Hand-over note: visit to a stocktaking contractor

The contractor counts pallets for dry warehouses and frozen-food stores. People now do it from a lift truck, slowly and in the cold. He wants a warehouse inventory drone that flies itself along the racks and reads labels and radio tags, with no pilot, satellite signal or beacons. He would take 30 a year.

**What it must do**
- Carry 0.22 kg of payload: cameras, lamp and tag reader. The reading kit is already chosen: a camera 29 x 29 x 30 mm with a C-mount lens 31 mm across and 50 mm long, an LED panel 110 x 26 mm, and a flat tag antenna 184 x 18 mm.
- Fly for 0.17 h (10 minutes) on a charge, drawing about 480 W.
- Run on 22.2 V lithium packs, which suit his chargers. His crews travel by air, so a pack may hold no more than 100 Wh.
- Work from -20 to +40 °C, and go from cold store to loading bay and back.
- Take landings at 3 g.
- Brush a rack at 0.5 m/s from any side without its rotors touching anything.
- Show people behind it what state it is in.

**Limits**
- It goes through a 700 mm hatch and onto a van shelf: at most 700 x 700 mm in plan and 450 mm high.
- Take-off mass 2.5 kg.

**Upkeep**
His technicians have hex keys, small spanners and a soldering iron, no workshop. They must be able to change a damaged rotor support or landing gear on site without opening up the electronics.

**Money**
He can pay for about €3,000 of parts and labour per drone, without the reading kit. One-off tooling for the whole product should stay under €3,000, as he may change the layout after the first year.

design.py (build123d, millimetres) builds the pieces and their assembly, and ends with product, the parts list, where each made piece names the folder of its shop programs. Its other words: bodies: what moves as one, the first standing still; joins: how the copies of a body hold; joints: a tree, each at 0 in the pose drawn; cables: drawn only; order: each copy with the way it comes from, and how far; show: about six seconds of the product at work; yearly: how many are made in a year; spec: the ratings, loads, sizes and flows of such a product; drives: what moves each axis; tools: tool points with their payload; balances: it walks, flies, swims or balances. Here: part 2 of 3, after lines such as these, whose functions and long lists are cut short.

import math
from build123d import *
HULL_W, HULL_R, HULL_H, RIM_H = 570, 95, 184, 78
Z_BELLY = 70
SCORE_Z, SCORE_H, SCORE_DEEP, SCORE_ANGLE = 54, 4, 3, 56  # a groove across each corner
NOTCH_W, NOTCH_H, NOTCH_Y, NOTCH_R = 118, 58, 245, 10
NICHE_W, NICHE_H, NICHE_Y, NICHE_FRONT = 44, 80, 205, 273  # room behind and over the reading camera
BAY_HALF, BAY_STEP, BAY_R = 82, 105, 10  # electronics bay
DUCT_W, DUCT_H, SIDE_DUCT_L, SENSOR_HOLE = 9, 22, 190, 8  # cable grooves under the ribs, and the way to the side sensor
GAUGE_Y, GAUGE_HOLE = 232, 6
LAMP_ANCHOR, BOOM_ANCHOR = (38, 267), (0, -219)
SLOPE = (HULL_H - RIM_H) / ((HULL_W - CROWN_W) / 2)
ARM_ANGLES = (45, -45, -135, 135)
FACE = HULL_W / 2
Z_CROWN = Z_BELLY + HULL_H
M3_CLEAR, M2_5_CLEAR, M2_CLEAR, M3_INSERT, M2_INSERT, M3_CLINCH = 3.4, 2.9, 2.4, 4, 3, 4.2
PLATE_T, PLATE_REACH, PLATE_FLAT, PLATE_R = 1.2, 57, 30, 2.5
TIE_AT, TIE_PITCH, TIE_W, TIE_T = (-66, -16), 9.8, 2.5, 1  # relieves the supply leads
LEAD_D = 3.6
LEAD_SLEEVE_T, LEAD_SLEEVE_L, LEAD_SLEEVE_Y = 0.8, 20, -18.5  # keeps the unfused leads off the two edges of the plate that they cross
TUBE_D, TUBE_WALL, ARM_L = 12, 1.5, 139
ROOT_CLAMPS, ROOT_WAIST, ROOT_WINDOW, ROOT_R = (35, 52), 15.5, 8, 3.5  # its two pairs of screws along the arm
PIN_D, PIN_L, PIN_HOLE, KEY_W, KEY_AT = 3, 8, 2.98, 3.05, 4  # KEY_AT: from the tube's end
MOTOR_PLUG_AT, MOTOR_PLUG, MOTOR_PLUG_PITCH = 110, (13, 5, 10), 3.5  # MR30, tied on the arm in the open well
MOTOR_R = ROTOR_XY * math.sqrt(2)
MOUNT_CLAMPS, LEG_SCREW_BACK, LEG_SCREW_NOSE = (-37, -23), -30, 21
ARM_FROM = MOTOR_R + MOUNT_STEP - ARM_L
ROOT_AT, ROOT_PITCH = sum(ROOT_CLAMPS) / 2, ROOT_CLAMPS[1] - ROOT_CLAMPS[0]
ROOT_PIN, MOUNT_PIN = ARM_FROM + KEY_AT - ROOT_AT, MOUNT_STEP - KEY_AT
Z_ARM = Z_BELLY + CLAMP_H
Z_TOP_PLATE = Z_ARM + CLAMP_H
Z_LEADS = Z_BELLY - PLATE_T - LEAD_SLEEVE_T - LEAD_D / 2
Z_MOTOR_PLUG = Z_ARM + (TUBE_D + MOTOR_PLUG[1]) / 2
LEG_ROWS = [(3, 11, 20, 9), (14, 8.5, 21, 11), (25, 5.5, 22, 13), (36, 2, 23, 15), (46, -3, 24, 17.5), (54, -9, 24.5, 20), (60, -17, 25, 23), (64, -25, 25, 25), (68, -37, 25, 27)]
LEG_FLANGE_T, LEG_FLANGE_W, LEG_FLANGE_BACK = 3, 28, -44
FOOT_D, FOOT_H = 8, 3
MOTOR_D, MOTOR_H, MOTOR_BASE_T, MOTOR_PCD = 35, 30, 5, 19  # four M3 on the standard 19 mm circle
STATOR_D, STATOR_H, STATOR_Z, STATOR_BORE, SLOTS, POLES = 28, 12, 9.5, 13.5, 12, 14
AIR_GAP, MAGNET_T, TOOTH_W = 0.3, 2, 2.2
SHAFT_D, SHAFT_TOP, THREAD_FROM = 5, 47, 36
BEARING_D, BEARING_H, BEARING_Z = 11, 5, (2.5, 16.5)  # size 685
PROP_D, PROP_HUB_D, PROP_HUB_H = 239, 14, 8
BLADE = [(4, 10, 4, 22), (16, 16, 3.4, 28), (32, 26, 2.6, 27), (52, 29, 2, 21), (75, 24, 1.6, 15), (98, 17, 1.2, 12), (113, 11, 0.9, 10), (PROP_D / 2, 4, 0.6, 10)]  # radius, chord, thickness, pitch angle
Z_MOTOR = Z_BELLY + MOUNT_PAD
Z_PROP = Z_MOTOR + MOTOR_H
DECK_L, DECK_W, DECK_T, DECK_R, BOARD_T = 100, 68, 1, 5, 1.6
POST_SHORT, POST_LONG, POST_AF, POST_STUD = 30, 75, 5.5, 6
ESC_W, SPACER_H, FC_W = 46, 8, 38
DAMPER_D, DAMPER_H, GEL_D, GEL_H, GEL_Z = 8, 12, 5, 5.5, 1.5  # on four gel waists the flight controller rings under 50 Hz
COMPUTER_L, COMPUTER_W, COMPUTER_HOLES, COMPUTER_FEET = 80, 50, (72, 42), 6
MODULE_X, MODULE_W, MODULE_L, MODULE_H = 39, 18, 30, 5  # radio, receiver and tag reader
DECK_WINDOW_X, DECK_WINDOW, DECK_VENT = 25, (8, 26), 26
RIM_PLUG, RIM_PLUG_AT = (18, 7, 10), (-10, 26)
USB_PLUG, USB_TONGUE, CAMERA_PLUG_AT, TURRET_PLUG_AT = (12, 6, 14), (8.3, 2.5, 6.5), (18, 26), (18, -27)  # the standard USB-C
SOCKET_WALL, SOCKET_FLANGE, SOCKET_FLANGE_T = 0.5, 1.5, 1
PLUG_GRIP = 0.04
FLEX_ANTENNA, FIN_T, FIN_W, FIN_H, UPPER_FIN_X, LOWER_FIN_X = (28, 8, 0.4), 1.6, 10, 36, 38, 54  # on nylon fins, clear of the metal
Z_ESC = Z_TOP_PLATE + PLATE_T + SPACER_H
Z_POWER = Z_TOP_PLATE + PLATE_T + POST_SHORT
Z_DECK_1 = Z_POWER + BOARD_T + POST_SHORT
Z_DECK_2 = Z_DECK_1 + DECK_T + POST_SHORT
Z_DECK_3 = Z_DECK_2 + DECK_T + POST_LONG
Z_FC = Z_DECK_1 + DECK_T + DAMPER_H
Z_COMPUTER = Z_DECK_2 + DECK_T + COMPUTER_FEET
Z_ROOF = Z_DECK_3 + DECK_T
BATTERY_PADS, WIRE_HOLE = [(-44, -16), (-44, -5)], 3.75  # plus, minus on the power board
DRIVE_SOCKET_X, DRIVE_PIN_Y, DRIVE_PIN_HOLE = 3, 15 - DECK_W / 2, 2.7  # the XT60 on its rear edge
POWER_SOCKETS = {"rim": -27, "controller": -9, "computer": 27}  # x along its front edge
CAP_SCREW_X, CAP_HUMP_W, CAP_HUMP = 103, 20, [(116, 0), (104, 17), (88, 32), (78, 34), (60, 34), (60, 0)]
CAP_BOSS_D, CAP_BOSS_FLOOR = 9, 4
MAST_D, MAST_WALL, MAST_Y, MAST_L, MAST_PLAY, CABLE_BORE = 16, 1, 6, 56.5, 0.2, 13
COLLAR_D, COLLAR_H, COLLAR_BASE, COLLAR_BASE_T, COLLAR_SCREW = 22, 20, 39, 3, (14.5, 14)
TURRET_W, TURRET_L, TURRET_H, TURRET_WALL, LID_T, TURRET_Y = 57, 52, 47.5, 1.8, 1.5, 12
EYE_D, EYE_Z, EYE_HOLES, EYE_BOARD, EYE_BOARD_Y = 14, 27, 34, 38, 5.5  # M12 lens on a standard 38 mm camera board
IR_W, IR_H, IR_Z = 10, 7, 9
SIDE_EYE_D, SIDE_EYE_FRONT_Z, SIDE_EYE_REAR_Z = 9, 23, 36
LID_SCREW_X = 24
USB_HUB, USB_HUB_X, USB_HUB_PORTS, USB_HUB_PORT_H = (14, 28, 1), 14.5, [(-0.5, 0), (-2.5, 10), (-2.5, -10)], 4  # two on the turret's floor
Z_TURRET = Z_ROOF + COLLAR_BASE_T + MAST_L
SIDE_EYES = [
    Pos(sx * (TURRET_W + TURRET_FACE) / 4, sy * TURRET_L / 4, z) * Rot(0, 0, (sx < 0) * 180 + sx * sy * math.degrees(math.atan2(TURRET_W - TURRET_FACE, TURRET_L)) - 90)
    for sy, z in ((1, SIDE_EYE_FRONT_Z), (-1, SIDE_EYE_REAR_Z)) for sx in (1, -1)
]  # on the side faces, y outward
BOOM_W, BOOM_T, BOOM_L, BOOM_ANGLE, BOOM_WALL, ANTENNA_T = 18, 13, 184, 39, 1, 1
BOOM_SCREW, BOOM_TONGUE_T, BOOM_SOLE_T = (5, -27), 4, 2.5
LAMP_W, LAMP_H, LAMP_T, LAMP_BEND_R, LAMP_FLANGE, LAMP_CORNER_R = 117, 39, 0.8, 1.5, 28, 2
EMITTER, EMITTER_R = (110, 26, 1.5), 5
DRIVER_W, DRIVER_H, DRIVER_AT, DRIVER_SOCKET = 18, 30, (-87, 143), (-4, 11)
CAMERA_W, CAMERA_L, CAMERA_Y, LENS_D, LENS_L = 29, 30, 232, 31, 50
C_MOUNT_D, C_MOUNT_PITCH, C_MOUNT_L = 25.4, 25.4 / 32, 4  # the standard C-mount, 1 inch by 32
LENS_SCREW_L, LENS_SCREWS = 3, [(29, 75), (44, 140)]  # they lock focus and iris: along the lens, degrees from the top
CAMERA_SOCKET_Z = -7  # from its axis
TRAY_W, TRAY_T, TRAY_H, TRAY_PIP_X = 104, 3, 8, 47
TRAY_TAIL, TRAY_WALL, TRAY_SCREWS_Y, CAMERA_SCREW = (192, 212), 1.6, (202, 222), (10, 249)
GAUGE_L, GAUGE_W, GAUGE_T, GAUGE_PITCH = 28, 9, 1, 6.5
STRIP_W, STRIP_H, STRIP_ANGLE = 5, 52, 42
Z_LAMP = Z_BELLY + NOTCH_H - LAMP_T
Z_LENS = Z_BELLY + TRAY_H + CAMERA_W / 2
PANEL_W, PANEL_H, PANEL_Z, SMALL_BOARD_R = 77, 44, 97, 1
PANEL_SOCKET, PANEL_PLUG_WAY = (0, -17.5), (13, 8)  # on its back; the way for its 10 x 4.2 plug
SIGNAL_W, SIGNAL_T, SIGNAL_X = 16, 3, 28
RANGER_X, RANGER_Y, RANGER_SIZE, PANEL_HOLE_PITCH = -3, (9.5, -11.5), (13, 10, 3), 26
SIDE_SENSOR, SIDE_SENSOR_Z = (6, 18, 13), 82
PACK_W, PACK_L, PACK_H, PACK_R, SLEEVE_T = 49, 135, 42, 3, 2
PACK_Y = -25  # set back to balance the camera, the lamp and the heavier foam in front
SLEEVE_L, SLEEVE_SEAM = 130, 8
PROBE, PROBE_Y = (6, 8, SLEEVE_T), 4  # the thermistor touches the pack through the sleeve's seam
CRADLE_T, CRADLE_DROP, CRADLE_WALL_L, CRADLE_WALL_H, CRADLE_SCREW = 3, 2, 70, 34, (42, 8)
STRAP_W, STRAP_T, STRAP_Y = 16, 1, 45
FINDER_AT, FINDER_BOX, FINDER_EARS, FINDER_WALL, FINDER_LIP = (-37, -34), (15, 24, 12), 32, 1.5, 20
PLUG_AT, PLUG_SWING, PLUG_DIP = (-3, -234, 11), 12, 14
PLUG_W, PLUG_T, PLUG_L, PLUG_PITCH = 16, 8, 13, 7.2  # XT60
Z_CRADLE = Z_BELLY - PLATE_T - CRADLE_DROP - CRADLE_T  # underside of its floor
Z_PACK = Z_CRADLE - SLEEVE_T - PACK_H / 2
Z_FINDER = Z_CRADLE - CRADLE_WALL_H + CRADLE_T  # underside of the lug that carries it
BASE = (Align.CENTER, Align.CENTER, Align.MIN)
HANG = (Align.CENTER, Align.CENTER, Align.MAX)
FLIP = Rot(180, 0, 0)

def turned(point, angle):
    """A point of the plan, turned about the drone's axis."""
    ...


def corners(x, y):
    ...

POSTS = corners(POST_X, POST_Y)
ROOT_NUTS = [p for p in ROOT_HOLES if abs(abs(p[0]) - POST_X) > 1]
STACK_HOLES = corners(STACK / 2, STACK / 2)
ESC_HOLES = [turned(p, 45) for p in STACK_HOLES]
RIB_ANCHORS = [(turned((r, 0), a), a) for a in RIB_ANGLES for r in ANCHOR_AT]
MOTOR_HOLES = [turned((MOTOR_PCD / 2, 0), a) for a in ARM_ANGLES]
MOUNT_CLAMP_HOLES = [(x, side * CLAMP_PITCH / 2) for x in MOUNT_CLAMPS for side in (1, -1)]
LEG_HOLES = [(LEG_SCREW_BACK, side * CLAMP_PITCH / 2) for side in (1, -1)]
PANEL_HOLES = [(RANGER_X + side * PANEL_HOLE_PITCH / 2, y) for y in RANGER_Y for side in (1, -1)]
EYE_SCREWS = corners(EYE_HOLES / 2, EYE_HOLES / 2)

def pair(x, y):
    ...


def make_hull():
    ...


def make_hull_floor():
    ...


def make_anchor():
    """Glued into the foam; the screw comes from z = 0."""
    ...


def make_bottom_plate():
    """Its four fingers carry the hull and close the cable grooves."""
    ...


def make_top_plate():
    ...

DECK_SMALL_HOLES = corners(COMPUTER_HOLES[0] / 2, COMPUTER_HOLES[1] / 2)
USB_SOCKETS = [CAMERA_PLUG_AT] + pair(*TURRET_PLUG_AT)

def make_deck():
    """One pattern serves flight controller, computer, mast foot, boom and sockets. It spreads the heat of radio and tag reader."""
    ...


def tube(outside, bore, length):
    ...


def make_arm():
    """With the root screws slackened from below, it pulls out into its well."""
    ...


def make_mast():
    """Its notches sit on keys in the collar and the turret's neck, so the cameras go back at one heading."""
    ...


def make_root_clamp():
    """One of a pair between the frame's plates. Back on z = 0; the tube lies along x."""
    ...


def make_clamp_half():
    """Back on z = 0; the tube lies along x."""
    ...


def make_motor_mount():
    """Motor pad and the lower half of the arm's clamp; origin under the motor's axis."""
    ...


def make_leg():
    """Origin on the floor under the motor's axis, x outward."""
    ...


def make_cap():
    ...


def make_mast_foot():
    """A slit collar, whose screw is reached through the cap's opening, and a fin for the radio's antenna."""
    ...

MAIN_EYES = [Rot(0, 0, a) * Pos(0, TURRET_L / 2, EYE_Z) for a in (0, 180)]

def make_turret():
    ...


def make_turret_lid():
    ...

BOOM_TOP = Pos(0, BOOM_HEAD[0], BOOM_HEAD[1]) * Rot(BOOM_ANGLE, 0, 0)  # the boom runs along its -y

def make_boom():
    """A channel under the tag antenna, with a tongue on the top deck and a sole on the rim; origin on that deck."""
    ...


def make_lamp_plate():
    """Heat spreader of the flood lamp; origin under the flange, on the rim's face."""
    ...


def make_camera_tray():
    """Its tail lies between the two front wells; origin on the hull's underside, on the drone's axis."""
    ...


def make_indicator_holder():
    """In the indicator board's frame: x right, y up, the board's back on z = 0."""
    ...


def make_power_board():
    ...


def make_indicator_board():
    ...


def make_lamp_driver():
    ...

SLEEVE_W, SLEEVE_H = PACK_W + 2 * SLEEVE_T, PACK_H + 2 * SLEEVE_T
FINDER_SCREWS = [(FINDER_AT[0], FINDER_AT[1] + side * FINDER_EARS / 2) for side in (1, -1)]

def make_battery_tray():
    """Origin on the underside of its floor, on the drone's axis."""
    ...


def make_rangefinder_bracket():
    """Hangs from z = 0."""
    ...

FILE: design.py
def make_battery_sleeve():
    """Foam sheet folded round the pack, with its seam on top."""
    with BuildPart() as sleeve:
        with BuildSketch(Plane.XZ):
            RectangleRounded(SLEEVE_W, SLEEVE_H, PACK_R + SLEEVE_T)
            RectangleRounded(PACK_W, PACK_H, PACK_R, mode=Mode.SUBTRACT)
            Rectangle(SLEEVE_SEAM, SLEEVE_H, align=(Align.CENTER, Align.MIN), mode=Mode.SUBTRACT)
        extrude(amount=SLEEVE_L / 2, both=True)
    return sleeve.part


# ======================================================================== bought: motor and propeller


def make_motor_base():
    top = BEARING_Z[1] + BEARING_H
    with BuildPart() as base:
        Cylinder(MOTOR_D / 2 - 0.5, MOTOR_BASE_T, align=BASE)
        Cylinder(STATOR_BORE / 2 + 1, STATOR_Z, align=BASE)
        Cylinder(STATOR_BORE / 2, top, align=BASE)
        Hole(BEARING_D / 2 - 0.7)
        Cylinder(BEARING_D / 2, BEARING_Z[0] + BEARING_H, align=BASE, mode=Mode.SUBTRACT)
        with Locations((0, 0, top)):
            Hole(BEARING_D / 2, BEARING_H)
        with Locations([(x, y, MOTOR_BASE_T) for x, y in MOTOR_HOLES]):
            Hole(3 / 2, MOTOR_BASE_T)
        with PolarLocations(13, 3, 180, 270):
            Hole(2.5)  # cooling; the leads leave along +y
    return base.part


def make_motor_stator():
    with BuildPart() as stator:
        with BuildSketch():
            Circle(STATOR_D / 2)
            Circle(STATOR_D / 2 - 1, mode=Mode.SUBTRACT)
            with PolarLocations(STATOR_D / 2, SLOTS, 180 / SLOTS):
                Rectangle(4, 1.5, mode=Mode.SUBTRACT)
            with PolarLocations(STATOR_D / 2 - 4, SLOTS):
                Rectangle(7, TOOTH_W)
            Circle(STATOR_BORE / 2 + 1.6)
            Circle(STATOR_BORE / 2, mode=Mode.SUBTRACT)
        extrude(amount=STATOR_H)
    return stator.part


def make_motor_winding():
    """Twelve coils on their connecting ring; z = 0 is the stator's underside."""
    with BuildPart() as winding:
        for tooth in range(SLOTS):
            with BuildSketch(Plane(Rot(0, 0, tooth * 360 / SLOTS) * Pos(8.8, 0, STATOR_H / 2) * Rot(0, 90, 0))):
                SlotOverall(STATOR_H + 4.6, 4.4)
                Rectangle(STATOR_H, TOOTH_W, mode=Mode.SUBTRACT)
            extrude(amount=3.9)
        with BuildSketch(Plane.XY.offset(-2.8)):
            Circle(12)
            Circle(10, mode=Mode.SUBTRACT)
        extrude(amount=1.2)
    return winding.part


def make_motor_bell():
    bore, crown = STATOR_D / 2 + AIR_GAP + MAGNET_T, MOTOR_H - 5
    with BuildPart() as bell:
        with BuildSketch(Plane.XZ):
            Polygon((bore, MOTOR_BASE_T + 1), (MOTOR_D / 2, MOTOR_BASE_T + 1), (MOTOR_D / 2, crown + 1), (MOTOR_D / 2 - 1.5, crown + 2.5), (PROP_HUB_D / 2 + 1, crown + 3),
                    (PROP_HUB_D / 2, MOTOR_H), (SHAFT_D / 2, MOTOR_H), (SHAFT_D / 2, BEARING_Z[1] + BEARING_H), (3.4, BEARING_Z[1] + BEARING_H), (4.5, crown), (bore, crown), align=None)
        revolve()
        with Locations((0, 0, MOTOR_H)):
            with PolarLocations(11.8, 6):
                Hole(3.6, 6)
    return bell.part


def make_motor_magnets():
    """Fourteen magnets in their spacer ring."""
    inner = STATOR_D / 2 + AIR_GAP
    with BuildPart() as magnets:
        with BuildSketch(Plane.XY.offset(-1)):
            Circle(inner + MAGNET_T)
            Circle(inner, mode=Mode.SUBTRACT)
        extrude(amount=STATOR_H + 1)
        with PolarLocations(inner + MAGNET_T / 2, POLES):
            Box(2 * MAGNET_T, 1.2, STATOR_H, align=BASE, mode=Mode.SUBTRACT)
    return magnets.part


def make_motor_shaft():
    with BuildPart() as shaft:
        with Locations((0, 0, 0.3)):
            Cylinder(SHAFT_D / 2, SHAFT_TOP - 0.3, align=BASE)
        chamfer(shaft.edges().filter_by(GeomType.CIRCLE), 0.3)
        with BuildSketch(Plane.XY.offset(BEARING_Z[0] - 0.5)):  # groove for a DIN 6799 clip, size 4
            Circle(SHAFT_D)
            Circle(2, mode=Mode.SUBTRACT)
        extrude(amount=-0.75, mode=Mode.SUBTRACT)
    return shaft.part


def make_motor_clip():
    with BuildPart() as clip:
        with BuildSketch():
            Circle(4.5)
            Circle(2, mode=Mode.SUBTRACT)
            Polygon((0, 0), (6, -6), (6, 6), align=None, mode=Mode.SUBTRACT)
        extrude(amount=0.7)
    return clip.part


def make_propeller(hand):
    """hand 1 turns anticlockwise from above, -1 clockwise."""
    with BuildPart() as propeller:
        for radius, chord, thickness, pitch in BLADE:
            with BuildSketch(Plane.YZ.offset(radius)):
                tail, back, nose, belly = (Vector(*turned((hand * u * chord, v * thickness), hand * pitch)) + Vector(0, PROP_HUB_H / 2)
                                           for u, v in ((-0.5, -0.3), (0, 0.5), (0.5, -0.3), (0, -0.5)))
                with BuildLine():
                    ThreePointArc(tail, back, nose)
                    ThreePointArc(nose, belly, tail)
                make_face()
        blade = loft()
        add(blade.rotate(Axis.Z, 180))
        Cylinder(PROP_HUB_D / 2, PROP_HUB_H, align=BASE)
        Hole(SHAFT_D / 2 + 0.05)
    return propeller.part


# ======================================================================== bought: electronics


def block(length, width, height, radius=0.5):
    with BuildPart() as part:
        with BuildSketch():
            RectangleRounded(length, width, radius)
        extrude(amount=height)
    return part.part


def make_speed_controller():
    """Four channels; turned so that each edge, with its three phase pads, faces an arm."""
    with BuildPart() as esc:
        with BuildSketch():
            RectangleRounded(ESC_W, ESC_W, 4, rotation=45)
        extrude(amount=BOARD_T)
        with Locations([Rot(0, 0, a) * Pos(0, 0, BOARD_T) for a in (-45, 135, -135)]):
            with Locations((19.5, 0)):
                with GridLocations(0, 3.6, 1, 6):
                    Box(4, 3, 1, align=BASE)  # transistors
        with Locations((2, -2, BOARD_T)):
            Box(14, 14, 3, align=BASE)  # heat spreader
        with Locations((8, 17, BOARD_T)):
            Box(7, 5, 4, align=BASE)  # signal socket
        with Locations(ESC_HOLES):
            Hole(1.6)
    return esc.part


FC_SOCKETS = (-8, 0, 8)


def make_flight_controller():
    with BuildPart() as controller:
        with BuildSketch():
            RectangleRounded(FC_W, FC_W, 3)
        extrude(amount=BOARD_T)
        with Locations((0, 0, BOARD_T)):
            Box(12, 12, 1.5, align=BASE)
            with Locations([(x, side * (FC_W / 2 - 2.5)) for x in FC_SOCKETS for side in (1, -1)]):
                Box(7, 5, 4.2, align=BASE)
            with Locations(corners(FC_W / 2 - 2.5, FC_SOCKETS[2] / 2)):
                Box(5, 7, 4.2, align=BASE)
        with Locations(STACK_HOLES):
            Hole(1.6)
    return controller.part


COMPUTER_SOCKETS = {"power": 27, "camera": 18, "right hub": 9, "controller": 0, "left hub": -9, "radio": -18, "reader": -27}  # x along its front edge


def make_computer():
    """Carrier board on four tapped feet, with its module and sockets."""
    with BuildPart() as computer:
        with BuildSketch():
            RectangleRounded(COMPUTER_L, COMPUTER_W, 3)
        extrude(amount=BOARD_T)
        with Locations(DECK_SMALL_HOLES):
            Cylinder(2.5, COMPUTER_FEET, align=HANG)
            Hole(2.5 / 2)
        with Locations((0, -4, BOARD_T)):
            Box(64, 40, 6, align=BASE)
        with Locations([(x, COMPUTER_W / 2 - 3.5, BOARD_T) for x in COMPUTER_SOCKETS.values()]):
            Box(8, 7, 6, align=BASE)
    return computer.part


def make_heat_sink():
    with BuildPart() as sink:
        Box(58, 39, 3, align=BASE)
        with GridLocations(4.07, 0, 15, 1):
            Box(1, 39, 14, align=BASE)
    return sink.part


def make_fan():
    with BuildPart() as fan:
        with BuildSketch():
            RectangleRounded(40, 40, 4)
            Circle(19, mode=Mode.SUBTRACT)
            Circle(9)
            with PolarLocations(14, 7):
                Rectangle(12, 2, rotation=25)
        extrude(amount=10)
    return fan.part


def make_turret_camera():
    """Board camera; origin on the turret's face, y outward."""
    board = EYE_BOARD_Y - TURRET_L / 2
    with BuildPart() as camera:
        with Locations(Pos(0, board, 0) * Rot(-90, 0, 0)):
            Box(EYE_BOARD, EYE_BOARD, BOARD_T, align=HANG)
            Box(16, 16, 8, align=BASE)
            Cylinder(EYE_D / 2, 0.5 - board, align=BASE)
            with Locations((5, 9.5, -BOARD_T)):
                Box(8, 5, 3.4, align=HANG)  # socket
            with Locations(EYE_SCREWS):
                Cylinder(1.8, 4, align=HANG)
                Hole(2 / 2, 4)
            with Locations((0, 0, 0.5 - board)):
                Hole(EYE_D / 2 - 2, 0.6)
    return camera.part


def make_side_camera():
    with BuildPart() as camera:
        with Locations(Pos(0, -TURRET_WALL, 0) * Rot(-90, 0, 0)):
            Box(10, 10, 3.5, align=HANG)
            Cylinder(SIDE_EYE_D / 2, TURRET_WALL + 0.5, align=BASE)
            with Locations((0, 0, TURRET_WALL + 0.5)):
                Hole(SIDE_EYE_D / 2 - 1.5, 0.4)
    return camera.part


def make_camera_hub():
    """Three cameras plug in from above; its own lead leaves toward -x."""
    width, length, thickness = USB_HUB
    with BuildPart() as hub:
        with BuildSketch():
            RectangleRounded(width, length, 1)
        extrude(amount=thickness)
        with Locations((0, 0, thickness)):
            with Locations(USB_HUB_PORTS):
                Box(3, 6, USB_HUB_PORT_H, align=BASE)
            with Locations((2 - width / 2, 0)):
                Box(4, 6, 3, align=BASE)
            with Locations((width / 2 - 3, 6)):
                Box(4, 4, 1, align=BASE)
    return hub.part


def make_turret_window():
    with BuildPart() as window:
        with BuildSketch(Plane.XZ):
            SlotOverall(IR_W, IR_H)
        extrude(amount=TURRET_WALL)
        with BuildSketch(Plane.XZ.offset(TURRET_WALL)):
            SlotOverall(IR_W + 3, IR_H + 3)
        extrude(amount=1)
    return window.part


def make_reading_camera():
    """Origin on its optical axis at the back, y forward."""
    with BuildPart() as camera:
        with BuildSketch(Plane.XZ):
            RectangleRounded(CAMERA_W, CAMERA_W, 2)
        extrude(amount=-CAMERA_L)
        with Locations(Pos(0, CAMERA_L, 0) * Rot(-90, 0, 0)):
            Hole(C_MOUNT_D / 2, C_MOUNT_L + 1)
        with Locations([Pos(x, y - CAMERA_Y, -CAMERA_W / 2) for x, y in pair(*CAMERA_SCREW)]):
            Cylinder(3 / 2, 6, align=BASE, mode=Mode.SUBTRACT)
        with BuildSketch(Plane.XZ):  # USB-C socket
            with Locations((0, CAMERA_SOCKET_Z)):
                SlotOverall(*USB_TONGUE[:2])
        extrude(amount=-USB_TONGUE[2], mode=Mode.SUBTRACT)
    return camera.part


LENS_LOCKS = [Rot(0, angle, 0) * Pos(0, y, LENS_D / 2) for y, angle in LENS_SCREWS]


def make_reading_lens():
    r = LENS_D / 2
    with BuildPart() as lens:
        with BuildSketch():
            Polygon((0, -C_MOUNT_L), (C_MOUNT_D / 2, -C_MOUNT_L), (C_MOUNT_D / 2, 0), (r - 2, 0), (r - 2, 8), (r - 0.5, 8), (r - 0.5, 18), (r - 2, 18), (r - 2, 22), (r, 22), (r, 36), (r - 1, 36), (r - 1, 39), (r, 39), (r, LENS_L),
                    (r - 2, LENS_L), (r - 5, LENS_L - 4), (0, LENS_L - 2), align=None)
        revolve(axis=Axis.Y)
        with Locations(LENS_LOCKS):
            Hole(2 / 2, LENS_SCREW_L + 1)
    return lens.part


def make_lens_screw():
    with BuildPart() as screw:
        Cylinder(2.25, 5, align=BASE)
        chamfer(screw.edges().sort_by(Axis.Z)[-1], 0.4)
        Cylinder(2 / 2, LENS_SCREW_L, align=HANG)
    return screw.part


def make_battery():
    with BuildPart() as pack:
        with BuildSketch(Plane.XZ):
            RectangleRounded(PACK_W, PACK_H, PACK_R)
        extrude(amount=PACK_L / 2, both=True)
        chamfer(pack.faces().filter_by(Axis.Y).edges(), 1.5)
    return pack.part


def make_strap():
    """Round the sleeve and the tray's floor; origin at the pack's middle."""
    with BuildPart() as strap:
        for grow, mode in ((STRAP_T, Mode.ADD), (0, Mode.SUBTRACT)):
            with BuildSketch(Plane.XZ) as loop:
                with Locations((0, CRADLE_T / 2)):
                    Rectangle(SLEEVE_W + 2 * grow, SLEEVE_H + CRADLE_T + 2 * grow)
                fillet(loop.vertices().group_by(Axis.Y)[0], PACK_R + SLEEVE_T + grow)
            extrude(amount=STRAP_W / 2, both=True, mode=mode)
    return strap.part


def make_plug():
    """Half of an XT60 pair, from the mating face along y; the cut corners key it."""
    with BuildPart() as plug:
        with BuildSketch(Plane.XZ) as section:
            Rectangle(PLUG_W, PLUG_T)
            chamfer(section.vertices().group_by(Axis.X)[0], 2.5)
        extrude(amount=-PLUG_L)
    return plug.part


def make_motor_plug():
    """Half of an MR30 pair, from the mating face along x."""
    width, thickness, length = MOTOR_PLUG
    with BuildPart() as plug:
        with BuildSketch(Plane.YZ):
            SlotOverall(width, thickness)
        extrude(amount=length)
    return plug.part


def make_arm_tie():
    """Round the arm and half a motor plug; origin on the arm's axis."""
    width, thickness, _ = MOTOR_PLUG
    with BuildPart() as tie:
        for grow, mode in ((TIE_T, Mode.ADD), (0, Mode.SUBTRACT)):
            with BuildSketch(Plane.YZ):
                Circle(TUBE_D / 2 + grow)
                Polygon(*pair(-TUBE_D / 2 - grow, 0), *pair(width / 2 + grow, Z_MOTOR_PLUG - Z_ARM), align=None)
                with Locations((0, Z_MOTOR_PLUG - Z_ARM)):
                    SlotOverall(width + 2 * grow, thickness + 2 * grow)
            extrude(amount=TIE_W / 2, both=True, mode=mode)
        with Locations((0, 0, -TUBE_D / 2 - TIE_T / 2)):
            Box(4.5, 4.5, 3, align=HANG)
    return tie.part


RIM_TONGUE = (RIM_PLUG[0] - 2, RIM_PLUG[1] - 2, 6)


def make_signal_plug(size, tongue):
    """The grip stands on z = 0, the tongue goes down into its socket."""
    with BuildPart() as plug:
        with BuildSketch():
            RectangleRounded(*size[:2], 2)
        extrude(amount=size[2])
        with BuildSketch():
            SlotOverall(tongue[0] + PLUG_GRIP, tongue[1] + PLUG_GRIP)
        extrude(amount=-tongue[2])
    return plug.part


def make_signal_socket(size, tongue):
    """For a panel, whose top is z = 0."""
    width, thickness = (side + 2 * SOCKET_WALL for side in size[:2])
    with BuildPart() as socket:
        with BuildSketch():
            RectangleRounded(width, thickness, 1)
        extrude(amount=-size[2])
        Box(width + 2 * SOCKET_FLANGE, thickness + 2 * SOCKET_FLANGE, SOCKET_FLANGE_T, align=BASE)
        with BuildSketch(Plane.XY.offset(SOCKET_FLANGE_T)):
            SlotOverall(*tongue[:2])
        extrude(amount=-tongue[2], mode=Mode.SUBTRACT)
    return socket.part


def make_lead_sleeve():
    """Round two leads side by side, along y."""
    with BuildPart() as sleeve:
        with BuildSketch(Plane.XZ):
            SlotCenterToCenter(LEAD_D, LEAD_D + 2 * LEAD_SLEEVE_T)
            SlotCenterToCenter(LEAD_D, LEAD_D, mode=Mode.SUBTRACT)
        extrude(amount=LEAD_SLEEVE_L / 2, both=True)
    return sleeve.part


def make_cable_tie():
    """Through the bottom plate and round the sleeved leads under it; origin on the plate's top."""
    grip = PLATE_T + LEAD_D + 2 * LEAD_SLEEVE_T
    with BuildPart() as tie:
        with BuildSketch(Plane.XZ):
            with Locations((0, -grip / 2)):
                RectangleRounded(TIE_PITCH + TIE_T, grip + 2 * TIE_T, TIE_T)
                Rectangle(TIE_PITCH - TIE_T, grip, mode=Mode.SUBTRACT)
        extrude(amount=TIE_W / 2, both=True)
        Box(4.5, 4.5, 3.5, align=BASE)
    return tie.part


def make_rangefinder():
    width, length, height = (size - 2 * FINDER_WALL - 0.4 for size in FINDER_BOX)
    with BuildPart() as finder:
        Box(width, length, height + FINDER_WALL, align=BASE)
        with GridLocations(0, 8.5, 1, 2):
            Cylinder(3.4, FINDER_WALL, align=HANG)
    return finder.part


# ======================================================================== bought: fasteners

HEADS = {"ISO7380": {2.5: (4.7, 1.4, 1.5), 3: (5.7, 1.65, 2)}, "ISO4762": {2: (3.8, 2, 1.5)}, "TAPPING": {2.2: (4.2, 1.8, 1.5)}}  # across, high, key


def make_screw(standard, d, length):
    across, high, key = HEADS[standard][d]
    with BuildPart() as screw:
        Cylinder(across / 2, high, align=BASE)
        fillet(screw.edges().sort_by(Axis.Z)[-1], 0.3 if standard == "ISO4762" else 0.75 * high)
        Cylinder(d / 2, length, align=HANG)
        with BuildSketch(Plane.XY.offset(high)):
            RegularPolygon(key / 2, 6, major_radius=False)
        extrude(amount=-0.6 * high, mode=Mode.SUBTRACT)
    return screw.part


def make_lock_nut(d, across, hexagon, high):
    with BuildPart() as nut:
        with BuildSketch():
            RegularPolygon(across / 2, 6, major_radius=False)
        extrude(amount=hexagon)
        Cylinder(0.45 * across, high, align=BASE)
        Hole(d / 2)
    return nut.part


def make_clinch_nut():
    with BuildPart() as nut:
        Cylinder(6.3 / 2, 1.5, align=BASE)
        Cylinder(M3_CLINCH / 2, 0.9, align=HANG)
        Hole(3 / 2)
    return nut.part


def make_pin():
    with BuildPart() as pin:
        Cylinder(PIN_D / 2, PIN_L, align=BASE)
        chamfer(pin.edges().filter_by(GeomType.CIRCLE), 0.3)
    return pin.part


def make_post(length):
    """Hexagon standoff, M3 female below and male above."""
    with BuildPart() as post:
        with BuildSketch():
            RegularPolygon(POST_AF / 2, 6, major_radius=False)
        extrude(amount=length)
        Cylinder(3 / 2, length + POST_STUD, align=BASE)
        Cylinder(3 / 2, POST_STUD + 2, align=BASE, mode=Mode.SUBTRACT)
    return post.part


def make_damper():
    """A waist of silicone gel between two caps, M3 male below and female above."""
    with BuildPart() as damper:
        Cylinder(DAMPER_D / 2, DAMPER_H, align=BASE)
        with BuildSketch(Plane.XY.offset(GEL_Z)):
            Circle(DAMPER_D)
            Circle(GEL_D / 2, mode=Mode.SUBTRACT)
        extrude(amount=GEL_H, mode=Mode.SUBTRACT)
        Cylinder(3 / 2, POST_STUD, align=HANG)
        with Locations((0, 0, DAMPER_H)):
            Hole(3 / 2, 4.5)
    return damper.part


def make_foot():
    with BuildPart() as foot:
        Cone(FOOT_D / 2 - 0.65, FOOT_D / 2, FOOT_H, align=HANG)
    return foot.part


def make_insert(d, length):
    with BuildPart() as insert:
        Cylinder((d + 1) / 2, length, align=HANG)
        Hole(d / 2)
    return insert.part


# ======================================================================== places

ARMS = [Rot(0, 0, a) for a in ARM_ANGLES]
HUBS = [arm * Pos(MOTOR_R, 0, 0) for arm in ARMS]  # on the floor under each motor, x outward
MOTORS = [hub * Pos(0, 0, Z_MOTOR) for hub in HUBS]
TURRET = Pos(0, TURRET_Y, Z_TURRET)
PANEL = Pos(0, BOARD_T - FACE, PANEL_Z) * Rot(90, 0, 0)
DRIVER = Pos(DRIVER_AT[0], FACE, DRIVER_AT[1]) * Rot(0, 0, 180) * Rot(90, 0, 0)
LAMP_FRONT = FACE + LAMP_BEND_R + LAMP_T
GAUGE = Pos(0, GAUGE_Y, Z_BELLY + RIM_H + (FACE - GAUGE_Y) * SLOPE) * Rot(-math.degrees(math.atan(SLOPE)), 0, 0)
PLUG = Pos(*PLUG_AT) * Rot(0, 0, PLUG_SWING) * Rot(PLUG_DIP, 0, 0)
BALANCE_PLUG_AT, BALANCE_PLUG = (-28, -113, 9.5), (5.7, 18, 7.5)  # JST XH, seven poles
ANCHORS = [Pos(*at, Z_BELLY) * Rot(0, 0, a) for at, a in RIB_ANCHORS]
ANCHORS += [Pos(*at, Z_BELLY + NOTCH_H) for at in pair(*LAMP_ANCHOR)] + [Pos(*at, Z_CROWN) * FLIP for at in pair(CAP_SCREW_X, 0)] + [Pos(*BOOM_ANCHOR, Z_BELLY + RIM_H) * FLIP]
USB_HUBS = [TURRET * Rot(0, 0, a) * Pos(USB_HUB_X, 0, TURRET_WALL) for a in (0, 180)]
LENS = Pos(0, CAMERA_Y + CAMERA_L, Z_LENS)
CAMERA_SOCKET = Pos(0, CAMERA_Y, Z_LENS + CAMERA_SOCKET_Z) * Rot(90, 0, 0)  # z to the rear
DRIVE_SOCKET = Pos(DRIVE_SOCKET_X, -DECK_W / 2, Z_POWER + BOARD_T + PLUG_T / 2)
RADIO_ANTENNA = Pos(UPPER_FIN_X, 0, Z_ROOF + FIN_H - FLEX_ANTENNA[0] / 2) * Rot(0, -90, 0)
RECEIVER_ANTENNA = Pos(LOWER_FIN_X, 0, Z_CRADLE - FIN_H + FLEX_ANTENNA[0] / 2) * Rot(0, 90, 0)
Z_PLUGS = Z_ROOF + SOCKET_FLANGE_T
COLLAR_BOLT = Pos(COLLAR_SCREW[0], MAST_Y, Z_ROOF + COLLAR_SCREW[1]) * Rot(90, 0, 0)  # z to the rear


def at_height(points, z, turn=Rot(0, 0, 0)):
    return [Pos(x, y, z) * turn for x, y in points]


if __name__ == "__main__":
    clamp, mount, arm, leg, foot, anchor, deck = make_clamp_half(), make_motor_mount(), make_arm(), make_leg(), make_foot(), make_anchor(), make_deck()
    base, stator, winding, bell, magnets, shaft, clip = make_motor_base(), make_motor_stator(), make_motor_winding(), make_motor_bell(), make_motor_magnets(), make_motor_shaft(), make_motor_clip()
    outer_ring, inner_ring, shim, washer = tube(BEARING_D, 7, BEARING_H), tube(6.9, SHAFT_D, BEARING_H), tube(7, SHAFT_D, 0.5), tube(10, 5.3, 1)
    left_prop, right_prop, prop_nut = make_propeller(1), make_propeller(-1), make_lock_nut(5, 8, 4.7, 6.2)
    short_post, long_post, damper, spacer = make_post(POST_SHORT), make_post(POST_LONG), make_damper(), tube(6, 3.2, SPACER_H)
    nut, insert, small_insert = make_lock_nut(3, 5.5, 2.4, 4), make_insert(3, 5), make_insert(2, 4)
    m3 = {length: make_screw("ISO7380", 3, length) for length in (5, 8, 10, 12, 14, 16, 20, 25)}
    m2 = {length: make_screw("ISO4762", 2, length) for length in (6, 25)}
    computer_screw, lid_screw, lens_screw = make_screw("ISO7380", 2.5, 6), make_screw("TAPPING", 2.2, 6.5), make_lens_screw()
    root_clamp, pin, clinch_nut, arm_tie, xt60 = make_root_clamp(), make_pin(), make_clinch_nut(), make_arm_tie(), make_plug()
    usb_plug, usb_socket, camera_hub = make_signal_plug(USB_PLUG, USB_TONGUE), make_signal_socket(USB_PLUG, USB_TONGUE), make_camera_hub()
    motor_plug, eye, side_eye, window, strap = make_motor_plug(), make_turret_camera(), make_side_camera(), make_turret_window(), make_strap()
    ranger, pip, strip = block(*RANGER_SIZE), block(4, 3, 0.8), block(STRIP_H, STRIP_W, 1)
    under_plate = Z_BELLY - PLATE_T
    assembly = Compound(children=[
        Pos(0, 0, under_plate) * make_bottom_plate(),  # Bottom plate-1
        Pos(0, 0, Z_TOP_PLATE) * make_top_plate(),  # Top plate-1
        *[a * Pos(ARM_FROM, 0, Z_ARM) * Rot(90, 90, 0) * arm for a in ARMS],  # Arm
        *[a * Pos(ROOT_AT, 0, Z_BELLY) * root_clamp for a in ARMS],  # Root clamp
        *[a * Pos(ROOT_AT, 0, Z_TOP_PLATE) * FLIP * root_clamp for a in ARMS],  # Root clamp
        *[h * Pos(x, 0, Z_TOP_PLATE) * FLIP * clamp for h in HUBS for x in MOUNT_CLAMPS],  # Clamp half
        *[a * Pos(r, 0, Z_BELLY) * pin for r in (ROOT_AT + ROOT_PIN, MOTOR_R + MOUNT_PIN) for a in ARMS],  # Arm pin
        *[p * m3[20] for p in at_height(ROOT_NUTS, under_plate, FLIP)],  # Root screw
        *[p * m3[25] for p in at_height(POSTS, under_plate, FLIP)],  # Post screw
        *[p * clinch_nut for p in at_height(ROOT_NUTS, Z_TOP_PLATE + PLATE_T) + at_height(corners(*CRADLE_SCREW), Z_BELLY) + at_height(pair(*BOOM_SCREW), Z_DECK_3, FLIP)],  # Clinch nut
        *[a * Pos(MOTOR_PLUG_AT, 0, Z_MOTOR_PLUG) * motor_plug for a in ARMS],  # Motor plug
        *[a * Pos(MOTOR_PLUG_AT, 0, Z_MOTOR_PLUG) * Rot(0, 0, 180) * motor_plug for a in ARMS],  # Motor socket
        *[a * Pos(MOTOR_PLUG_AT + side * MOTOR_PLUG[2] / 2, 0, Z_ARM) * arm_tie for side in (1, -1) for a in ARMS],  # Arm tie
        *[h * Pos(0, 0, Z_BELLY) * mount for h in HUBS],  # Motor mount
        *[h * p * m3[14] for h in HUBS for p in at_height(MOUNT_CLAMP_HOLES, Z_TOP_PLATE)],  # Clamp screw
        *[m * base for m in MOTORS],  # Motor base
        *[m * Pos(0, 0, STATOR_Z) * stator for m in MOTORS],  # Motor stator
        *[m * Pos(0, 0, STATOR_Z) * winding for m in MOTORS],  # Motor winding
        *[m * Pos(0, 0, z) * outer_ring for m in MOTORS for z in BEARING_Z],  # Bearing outer ring
        *[m * Pos(0, 0, z) * inner_ring for m in MOTORS for z in BEARING_Z],  # Bearing inner ring
        *[m * bell for m in MOTORS],  # Motor bell
        *[m * Pos(0, 0, STATOR_Z) * magnets for m in MOTORS],  # Motor magnets
        *[m * shaft for m in MOTORS],  # Motor shaft
        *[m * Pos(0, 0, BEARING_Z[0] - 0.5) * shim for m in MOTORS],  # Motor shim
        *[m * Pos(0, 0, BEARING_Z[0] - 1.2) * clip for m in MOTORS],  # Motor clip
        *[h * p * m3[8] for h in HUBS for p in at_height(MOTOR_HOLES, Z_BELLY, FLIP)],  # Motor screw
        *[h * Pos(0, 0, Z_PROP) * Rot(0, 0, 90) * left_prop for h in HUBS[0::2]],  # Propeller CCW
        *[h * Pos(0, 0, Z_PROP) * Rot(0, 0, 90) * right_prop for h in HUBS[1::2]],  # Propeller CW
        *[h * Pos(0, 0, Z_PROP + PROP_HUB_H) * washer for h in HUBS],  # Propeller washer
        *[h * Pos(0, 0, Z_PROP + PROP_HUB_H + 1) * prop_nut for h in HUBS],  # Propeller nut
        *[h * leg for h in HUBS],  # Leg

        *[h * Pos(sum(LEG_ROWS[0][1:3]) / 2, 0, FOOT_H) * foot for h in HUBS],  # Foot
        *[h * Pos(LEG_SCREW_NOSE, 0, Z_BELLY) * insert for h in HUBS],  # Insert
        *[h * p * m3[10] for h in HUBS for p in at_height(LEG_HOLES, Z_BELLY - LEG_FLANGE_T, FLIP)],  # Leg screw
        *[h * Pos(LEG_SCREW_NOSE, 0, Z_MOTOR) * m3[8] for h in HUBS],  # Toe screw
        *[p * spacer for p in at_height(ESC_HOLES, Z_ESC - SPACER_H)],  # Spacer
        Pos(0, 0, Z_ESC) * make_speed_controller(),  # Speed controller-1
        *[p * m3[16] for p in at_height(ESC_HOLES, Z_TOP_PLATE, FLIP)],  # Stack screw
        *[p * nut for p in at_height(ESC_HOLES, Z_ESC + BOARD_T)],  # Lock nut
        *[p * short_post for z in (Z_POWER, Z_DECK_1, Z_DECK_2) for p in at_height(POSTS, z - POST_SHORT)],  # Short post
        *[p * long_post for p in at_height(POSTS, Z_DECK_3 - POST_LONG)],  # Long post
        *[p * nut for p in at_height(POSTS, Z_ROOF)],  # Lock nut
        Pos(0, 0, Z_POWER) * make_power_board(),  # Power board-1
        DRIVE_SOCKET * xt60,  # Drive socket-1
        DRIVE_SOCKET * FLIP * xt60,  # Drive plug-1
        Pos(TIE_AT[0], LEAD_SLEEVE_Y, Z_LEADS) * make_lead_sleeve(),  # Lead sleeve-1
        Pos(*TIE_AT, Z_BELLY) * make_cable_tie(),  # Cable tie-1
        *[Pos(0, 0, z) * deck for z in (Z_DECK_1, Z_DECK_2, Z_DECK_3)],  # Deck
        *[p * damper for p in at_height(STACK_HOLES, Z_FC - DAMPER_H)],  # Damper
        *[p * nut for p in at_height(STACK_HOLES, Z_DECK_1, FLIP)],  # Lock nut
        Pos(0, 0, Z_FC) * make_flight_controller(),  # Flight controller-1
        *[p * m3[5] for p in at_height(STACK_HOLES, Z_FC + BOARD_T)],  # Controller screw
        Pos(MODULE_X, 0, Z_DECK_1 + DECK_T) * block(MODULE_W, MODULE_L, MODULE_H),  # Receiver-1
        Pos(-MODULE_X, 0, Z_DECK_1 + DECK_T) * block(MODULE_W, MODULE_L, MODULE_H),  # Radio-1
        Pos(0, 0, Z_COMPUTER) * make_computer(),  # Computer-1
        Pos(0, -4, Z_COMPUTER + BOARD_T + 6) * make_heat_sink(),  # Heat sink-1
        Pos(0, -4, Z_COMPUTER + BOARD_T + 20) * make_fan(),  # Fan-1
        *[p * computer_screw for p in at_height(DECK_SMALL_HOLES, Z_DECK_2, FLIP)],  # Computer screw
        Pos(-MODULE_X, 0, Z_ROOF) * block(MODULE_W, MODULE_L, MODULE_H),  # Tag reader-1
        Pos(0, 0, Z_ROOF) * make_mast_foot(),  # Mast foot-1
        *[p * m3[10] for p in at_height(STACK_HOLES, Z_ROOF + COLLAR_BASE_T) + at_height(pair(*BOOM_SCREW), Z_ROOF + BOOM_TONGUE_T)],  # Deck screw
        RADIO_ANTENNA * block(*FLEX_ANTENNA),  # Radio antenna-1
        Pos(*RIM_PLUG_AT, Z_ROOF) * make_signal_socket(RIM_PLUG, RIM_TONGUE),  # Rim socket-1
        Pos(*RIM_PLUG_AT, Z_PLUGS) * make_signal_plug(RIM_PLUG, RIM_TONGUE),  # Rim plug-1
        *[p * usb_socket for p in at_height(USB_SOCKETS, Z_ROOF)],  # Camera socket
        *[p * usb_plug for p in at_height(USB_SOCKETS, Z_PLUGS) + [CAMERA_SOCKET]],  # Camera plug
        *[p * nut for p in at_height(STACK_HOLES, Z_DECK_3, FLIP)],  # Lock nut
        COLLAR_BOLT * Pos(0, 0, -6.5) * FLIP * insert,  # Insert
        COLLAR_BOLT * Pos(0, 0, 4.5) * m3[12],  # Collar screw-1
        Pos(0, 0, Z_ROOF) * make_boom(),  # Boom-1
        Pos(*BOOM_ANCHOR, Z_BELLY + RIM_H + BOOM_SOLE_T) * m3[8],  # Boom screw-1
        BOOM_TOP * Pos(0, -BOOM_L / 2, 0) * block(BOOM_W, BOOM_L, ANTENNA_T),  # Tag antenna-1
        Pos(0, 0, Z_BELLY) * make_hull(),  # Hull-1
        Pos(0, 0, Z_BELLY) * make_hull_floor(),  # Hull floor-1
        *[a * anchor for a in ANCHORS],  # Anchor
        *[a * FLIP * insert for a in ANCHORS],  # Insert
        *[a * Pos(0, 0, -t) * FLIP * m3[8] for a, t in zip(ANCHORS, [PLATE_T] * 8 + [LAMP_T] * 2)],  # Anchor screw
        Pos(0, 0, Z_CROWN) * make_cap(),  # Cap-1
        *[p * m3[10] for p in at_height(pair(CAP_SCREW_X, 0), Z_CROWN + CAP_BOSS_FLOOR)],  # Cap screw
        Pos(0, MAST_Y, Z_TURRET - MAST_L) * make_mast(),  # Mast-1
        TURRET * make_turret(),  # Turret-1
        TURRET * Pos(0, 0, TURRET_H) * make_turret_lid(),  # Turret lid-1
        *[TURRET * p * lid_screw for p in at_height(pair(LID_SCREW_X, 0), TURRET_H + LID_T)],  # Lid screw
        *[TURRET * e * eye for e in MAIN_EYES],  # Turret camera
        *[TURRET * e * side_eye for e in SIDE_EYES],  # Side camera
        *[p * camera_hub for p in USB_HUBS],  # Camera hub
        *[TURRET * e * Pos(0, 0, IR_Z - EYE_Z) * window for e in MAIN_EYES],  # Turret window
        *[TURRET * e * Pos(x, 0, z) * Rot(-90, 0, 0) * m2[25] for e in MAIN_EYES for x, z in EYE_SCREWS],  # Turret screw
        Pos(0, FACE, Z_LAMP) * make_lamp_plate(),  # Lamp plate-1
        Pos(0, LAMP_FRONT, Z_LAMP + LAMP_H / 2) * Rot(-90, 0, 0) * block(*EMITTER, EMITTER_R),  # Flood lamp-1
        DRIVER * make_lamp_driver(),  # Lamp driver-1
        DRIVER * Pos(*DRIVER_SOCKET, BOARD_T) * block(9, 7, 7),  # Lamp socket-1
        Pos(0, 0, Z_BELLY) * make_camera_tray(),  # Camera tray-1
        *[Pos(0, y, Z_BELLY) * FLIP * insert for y in TRAY_SCREWS_Y],  # Insert
        *[Pos(0, y, under_plate) * FLIP * m3[8] for y in TRAY_SCREWS_Y],  # Anchor screw
        Pos(0, CAMERA_Y, Z_LENS) * make_reading_camera(),  # Reading camera-1
        LENS * make_reading_lens(),  # Reading lens-1
        *[LENS * p * lens_screw for p in LENS_LOCKS],  # Lens screw
        *[p * m3[8] for p in at_height(pair(*CAMERA_SCREW), Z_BELLY + TRAY_H - TRAY_T, FLIP)],  # Camera screw
        GAUGE * block(GAUGE_L, GAUGE_W, GAUGE_T),  # Charge gauge-1
        *[GAUGE * Pos((k - 1.5) * GAUGE_PITCH, 0, GAUGE_T) * pip for k in range(4)],  # Gauge light
        *[Pos(FACE - HULL_R, s * (FACE - HULL_R), Z_BELLY + SCORE_Z + SCORE_H + 2 - STRIP_H / 2) * Rot(0, 0, s * STRIP_ANGLE) * Pos(HULL_R, 0, 0) * Rot(0, 90, 0) * strip for s in (1, -1)],  # Corner strip
        PANEL * make_indicator_holder(),  # Indicator holder-1
        PANEL * make_indicator_board(),  # Indicator board-1
        PANEL * Pos(-SIGNAL_X, 0, BOARD_T) * block(SIGNAL_W, SIGNAL_W, SIGNAL_T, 1),  # Green lamp-1
        PANEL * Pos(SIGNAL_X, 0, BOARD_T) * block(SIGNAL_W, SIGNAL_W, SIGNAL_T, 1),  # Red lamp-1
        *[PANEL * Pos(RANGER_X, y, BOARD_T) * ranger for y in RANGER_Y],  # Distance sensor
        *[PANEL * p * small_insert for p in at_height(PANEL_HOLES, 0)],  # Small insert
        *[PANEL * p * m2[6] for p in at_height(PANEL_HOLES, BOARD_T)],  # Small screw
        Pos(-FACE - SIDE_SENSOR[0] / 2, 0, SIDE_SENSOR_Z - SIDE_SENSOR[2] / 2) * block(*SIDE_SENSOR, 1),  # Side sensor-1
        Pos(0, 0, Z_CRADLE) * make_battery_tray(),  # Battery tray-1
        *[p * m3[8] for p in at_height(corners(*CRADLE_SCREW), Z_CRADLE, FLIP)],  # Tray screw
        Pos(0, PROBE_Y, Z_CRADLE - SLEEVE_T) * block(*PROBE),  # Pack thermistor-1
        RECEIVER_ANTENNA * block(*FLEX_ANTENNA),  # Receiver antenna-1
        Pos(*FINDER_AT, Z_FINDER) * make_rangefinder_bracket(),  # Rangefinder bracket-1
        Pos(*FINDER_AT, Z_FINDER - FINDER_BOX[2] + FINDER_WALL) * make_rangefinder(),  # Rangefinder-1
        *[p * small_insert for p in at_height(FINDER_SCREWS, Z_FINDER, FLIP)],  # Small insert
        *[p * m2[6] for p in at_height(FINDER_SCREWS, Z_FINDER - 2, FLIP)],  # Small screw
        Pos(0, PACK_Y, Z_PACK) * make_battery(),  # Battery-1
        Pos(0, PACK_Y, Z_PACK) * make_battery_sleeve(),  # Battery sleeve-1
        *[Pos(0, PACK_Y + y, Z_PACK) * strap for y in (STRAP_Y, -STRAP_Y)],  # Strap
        PLUG * xt60,  # Frame plug-1
        PLUG * FLIP * xt60,  # Battery plug-1
        Pos(*BALANCE_PLUG_AT) * block(*BALANCE_PLUG),  # Balance plug-1
    ])


# ======================================================================== product


def copies(name, first, last=None):
    """copies("Leg", 4): Leg-1 to Leg-4; copies("Insert", 6, 9): Insert-6 to Insert-9."""
    return [f"{name}-{k}" for k in (range(first, last + 1) if last else range(1, first + 1))]


def lead(d, colour, *path):
    """A cable along straight runs between the points of path, with round bends."""
    path = [Vector(p) for p in path]
    ways = [(b - a).normalized() for a, b in zip(path, path[1:])]
    through = [(path[0], ways[0])]
    for corner, before, after in zip(path[1:], ways, ways[1:]):
        tangent = 3.4 * d * math.tan(math.radians(before.get_angle(after)) / 2)
        through += [(corner - before * tangent, before), (corner + after * tangent, after)]
    through.append((path[-1], ways[-1]))
    return {"d": d, "finish": f"{colour} rubber", "through": [["frame", [round(v, 2) for v in at], [round(v, 3) for v in way]] for at, way in through]}


def on(place, *point):
    return tuple((place * Pos(*point)).position)


def thread(male, d, pitch, start, end):
    return {"male": male, "d": d, "pitch": pitch, "from": list(start), "to": list(end)}


def made(name, material, finish, **more):
    return {name: {"folder": name.lower().replace(" ", "_"), "material": material, "finish": finish, **more}}


def bought(name, sold_as, finish, grams, **more):
    return {name: {"bought": sold_as, "finish": finish, "grams": grams, **more}}


def put(names, way, travel):
    return {"put": [names] if isinstance(names, str) else names, "from": [round(v, 4) for v in way], "travel": travel}


UP, DOWN, FRONT, REAR, RIGHT, LEFT = (0, 0, 1), (0, 0, -1), (0, 1, 0), (0, -1, 0), (1, 0, 0), (-1, 0, 0)
MOTOR = "brushless outrunner motor 2812 600 rpm/V 22.2 V 350 W, with two 685 bearings"
COMPUTER = "vision computer 12 V 15 W with heat sink and fan"
GAUGE_UNIT = "four-light charge gauge 22.2 V 0.2 W"
PLUG_UNIT = "XT60 plug pair 60 A"
DRIVE_PLUG_UNIT = "XT60 board socket and plug 60 A"
MOTOR_PLUG_UNIT = "MR30 plug pair, three poles, 15 A, 30 A peak"
LENS_UNIT = "C-mount lens 16 mm"
ALLOY, HARD_ALLOY, SHEET_ALLOY = "aluminium 6061-T6", "aluminium 7075-T6", "aluminium 5052-H32"
DARK, WHITE, BLACK, GREY = "black anodised aluminium", "#eceeee plastic", "#161617 plastic", "#c3c6c6 plastic"
ROTORS = range(1, 5)
PROPELLERS = ["Propeller CCW-1", "Propeller CW-1", "Propeller CCW-2", "Propeller CW-2"]


def motor_fixed(k):
    return [f"Motor {part}-{k}" for part in ("base", "stator", "winding")] + copies("Bearing outer ring", 2 * k - 1, 2 * k)


def motor_turning(k):
    return [f"Motor {part}-{k}" for part in ("bell", "magnets", "shaft", "shim", "clip")] + copies("Bearing inner ring", 2 * k - 1, 2 * k)


def outward(place):
    return tuple(round(v, 4) for v in place.y_axis.direction)


def supply_leads():
    """Plus and minus: pack to plug, plug to power board, its socket to the speed controller; then the phases."""
    leads, pack_end, pad_z = [], PACK_Y - PACK_L / 2, Z_ESC + BOARD_T + LEAD_D / 2
    for k, colour in enumerate(("red", "black")):
        pin, wide, (x, y), tied = (0.5 - k) * PLUG_PITCH, (1 - k) * PLUG_PITCH, BATTERY_PADS[k], TIE_AT[0] + (k - 0.5) * LEAD_D
        loop = on(DRIVE_SOCKET, pin, -PLUG_L - 16, 0)
        leads += [
            lead(LEAD_D, colour, on(PLUG, pin, -PLUG_L, 0), on(PLUG, pin, -26 - wide, 0), on(PLUG, -29 - wide, -26 - wide, 0), on(PLUG, -29 - wide, 10, 0),
                 (-17 + 4 * k, -165, 21), (-16 + 5 * k, -120, 26), (-14 + 6 * k, pack_end, 30)),
            lead(LEAD_D, colour, (x, y, Z_POWER), (x, y, Z_POWER - 12), (tied, 3 + 2 * k, Z_POWER - 22), (tied, 4, Z_LEADS), (tied, 2 * k - 36, Z_LEADS), (-41 + 5 * k, -70, 58),
                 (-37 + LEAD_D * k, -120, 36 - 3 * k), (-9, -170, 30 - 5 * k), on(PLUG, pin, 26, 0), on(PLUG, pin, PLUG_L, 0)),
            lead(LEAD_D, colour, on(DRIVE_SOCKET, pin, -PLUG_L, 0), loop, (loop[0] + 2 * pin, loop[1], pad_z), (2 * pin, -22, pad_z)),
        ]
    x, y, z = BALANCE_PLUG_AT
    leads.append(lead(2, "black", (-19, pack_end, 27), (x, y, 27), (x, y, z + BALANCE_PLUG[2])))
    plug_end, over_plate, low = MOTOR_PLUG_AT + MOTOR_PLUG[2] - MOTOR_R, Z_TOP_PLATE + PLATE_T + 2, Z_MOTOR + 3.5
    for arm, hub in zip(ARMS, HUBS):
        for side in (-1, 0, 1):
            pin, pad = side * MOTOR_PLUG_PITCH, side * 2.6
            leads += [lead(2.2, "black", on(hub, pad, MOTOR_D / 2 - 0.7, low), on(hub, pad, 30 + pad, low), on(hub, -40 - pad / 2, 20 + pad, Z_ARM + 3),
                           on(hub, plug_end + 8 - pad / 2, pin, Z_MOTOR_PLUG), on(hub, plug_end, pin, Z_MOTOR_PLUG)),
                      lead(2.2, "black", on(arm, MOTOR_PLUG_AT - MOTOR_PLUG[2], pin, Z_MOTOR_PLUG), on(arm, PLATE_REACH + 22, pin, Z_MOTOR_PLUG), on(arm, PLATE_REACH + 4, pad, over_plate),
                           on(arm, ROOT_CLAMPS[0], pad, over_plate), on(arm, ESC_W / 2 - 1, pad, Z_ESC))]
    return leads


def power(name, y=DECK_W / 2):
    return (POWER_SOCKETS[name], y, Z_POWER + BOARD_T + 2.5)


def computer(name, y=COMPUTER_W / 2, z=Z_COMPUTER + BOARD_T + 3):
    return (COMPUTER_SOCKETS[name], y, z)


def controller(x, y):
    return (x, y, Z_FC + BOARD_T + 2)


def frame_leads():
    """Plugged on the open frame, before the hull goes over it; only the tag antenna's follows with the boom."""
    edge, left, right, (rim_x, rim_y), feed = FC_W / 2, FC_SOCKETS[0], FC_SOCKETS[2], RIM_PLUG_AT, (3 - FLEX_ANTENNA[0] / 2, 0, FLEX_ANTENNA[2])
    radio, reader, rim, usb = Z_DECK_1 + DECK_T + MODULE_H / 2, Z_ROOF + MODULE_H / 2, Z_ROOF - RIM_PLUG[2], Z_ROOF - USB_PLUG[2]
    outer = MODULE_X + MODULE_W / 2
    return [
        lead(2.2, "black", (right, 19.5, Z_ESC + 3.6), (15, 42, Z_ESC + 3.6), controller(15, 42), controller(right, edge)),  # speed controller
        lead(2.2, "red", power("controller"), power("controller", 44), controller(left, 44), controller(left, edge)),
        lead(2.8, "red", power("computer", DECK_W / 2 - 5), power("computer", 46), computer("power", 46), computer("power")),
        lead(2, "black", controller(0, edge), controller(0, 41), computer("controller", 41), computer("controller")),
        *[lead(1.3, colour, (MODULE_X, y, radio + MODULE_H / 2), controller(MODULE_X, y), controller(edge, y)) for y, colour in ((3, "red"), (5, "black"))],  # receiver: supply and signals, return
        lead(2, "black", (3 - MODULE_X, MODULE_L / 2, radio), (-28, 40, radio), computer("radio", 41), computer("radio")),
        lead(2, "black", (3 - MODULE_X, MODULE_L / 2, reader), computer("reader", 42, reader), computer("reader", 42), computer("reader")),
        lead(1.5, "white", (3 - MODULE_X, -MODULE_L / 2, reader), (-33, -34, reader), (-16, -41, 284), on(BOOM_TOP, 0, 14, -5), on(BOOM_TOP, 0, -14, -5), on(BOOM_TOP, 0, -24, 0)),  # tag antenna
        lead(1.2, "grey", (-outer, 10, radio), (-56, 10, radio), (-56, 10, 240), (DECK_WINDOW_X, 9, 240), (DECK_WINDOW_X, 9, Z_ROOF + 9), on(RADIO_ANTENNA, *feed)),
        # to the battery tray, each with 100 mm to spare, folded in the bay, to let it down by
        lead(1.2, "grey", (outer, 4, radio), (56, 4, radio), (56, 4, 100), (66, 4, 100), (66, 4, 150), (76, 4, 150), (64, 0, Z_CRADLE - 5), on(RECEIVER_ANTENNA, *feed)),
        lead(1.2, "white", (0, PROBE_Y, Z_CRADLE), (0, PROBE_Y, Z_ARM), (58, left / 2, Z_ARM), (58, left / 2, 150), (58, -13, 150), (58, -13, 100), (67, left / 2, 100),
             controller(67, left / 2), controller(edge, left / 2)),  # pack thermistor
        lead(1.5, "black", (*FINDER_AT, Z_FINDER - 0.4), (*FINDER_AT, 58), (-74, -4, 58), (-74, -4, 160), (-74, -16, 160), (-74, -16, 112), (-62, -4, 112),
             controller(-62, -4), controller(-edge, left / 2)),  # rangefinder
        # to the sockets on the top deck
        lead(2.8, "red", power("rim"), power("rim", 52), (rim_x - 5, 50, 214), (rim_x - 5, rim_y, 232), (rim_x - 5, rim_y, rim)),
        lead(2, "black", controller(-edge, right / 2), controller(-62, right / 2), (-62, right / 2, 224), (-24, 17, 224), (rim_x + 5, rim_y, 236), (rim_x + 5, rim_y, rim)),
        lead(3, "black", computer("camera"), computer("camera", 38), computer("camera", 38, 214), (*CAMERA_PLUG_AT, 232), (*CAMERA_PLUG_AT, usb)),
        *[lead(2.5, "black", computer(name), computer(name, 40), computer(name, 40, 224), (x, y, 222), (x, y, usb)) for name, (x, y) in zip(("right hub", "left hub"), USB_SOCKETS[1:])],
    ]


def hull_leads():
    """Laid before the floor and the anchors close their ways, and taped up the bay's walls; their two plugs hang out at the crown."""
    (rim_x, rim_y), rim, duct = RIM_PLUG_AT, Z_PLUGS + RIM_PLUG[2], Z_BELLY + DUCT_H - 8
    feed, lamp_end, wall = on(DRIVER, 0, -DRIVER_H / 2, BOARD_T + 2), -EMITTER[0] / 2, BAY_HALF - 3

    def into_plug(aside, over):
        return (rim_x + aside, rim_y, rim + over), (rim_x + aside, rim_y, rim)

    return [
        lead(3, "black", on(CAMERA_SOCKET, 0, 0, USB_PLUG[2]), on(CAMERA_SOCKET, 0, 0, 28), (-2, 180, duct - 1), (-2, wall - 6, duct - 1), (8, wall, 150), (12, 66, 250), (16, 50, 283),
             (*CAMERA_PLUG_AT, 284), (*CAMERA_PLUG_AT, Z_PLUGS + USB_PLUG[2])),
        lead(2.5, "white", feed, (*feed[:2], 112), (-50, 292, 112), (-50, 266, 114), (-14, 254, 116), (2.3, 220, 116), (2.6, 186, duct - 1), (2.3, wall - 2, duct - 1), (14, wall - 3, 130), (0, 68, 250), (-2, 50, 280), *into_plug(6, 12)),
        *[lead(1.4, "white", on(DRIVER, -5 + 2 * k, 7.5, BOARD_T + 4), (-79 - 2 * k, 293, 131 - 2 * k), (-66 + 2 * k, 293, 131 - 2 * k), (-65 + 2 * k, 290, 148 - 5 * k), (lamp_end, LAMP_FRONT + 1, 148 - 5 * k)) for k in (0, 1)],
        lead(1.5, "black", on(GAUGE, 0, 0, 0), (0, GAUGE_Y, 140), (-2, NICHE_Y, 120), (-2, 182, duct + 4), (-2, wall, duct + 4), (-8, wall, 150), (-7, 68, 250), (-7, 50, 280), *into_plug(3, 12)),
        *[lead(1.8, colour, on(PANEL, PANEL_SOCKET[0] + s, PANEL_SOCKET[1], -3.6), (s, -256, 80), (s, -240, 125), (s, -206, 125), (s, -188, duct + 1), (s, -wall + 2, duct + 1), (s, -wall + 2, 150), (s - 28, -39, 168),
               (s - 36, -39, rim + 14), *into_plug(s - 1.5, 14)) for s, colour in ((1.1, "red"), (-1.1, "black"))],  # indicator board, with a loop to draw it out by: supply and signals, return
        lead(1.5, "black", (-FACE, 0, SIDE_SENSOR_Z), (-wall + 1, 2, duct), (-wall + 1, 2, 250), (-52, 14, rim + 8), *into_plug(-6, 8)),  # side sensor
    ]
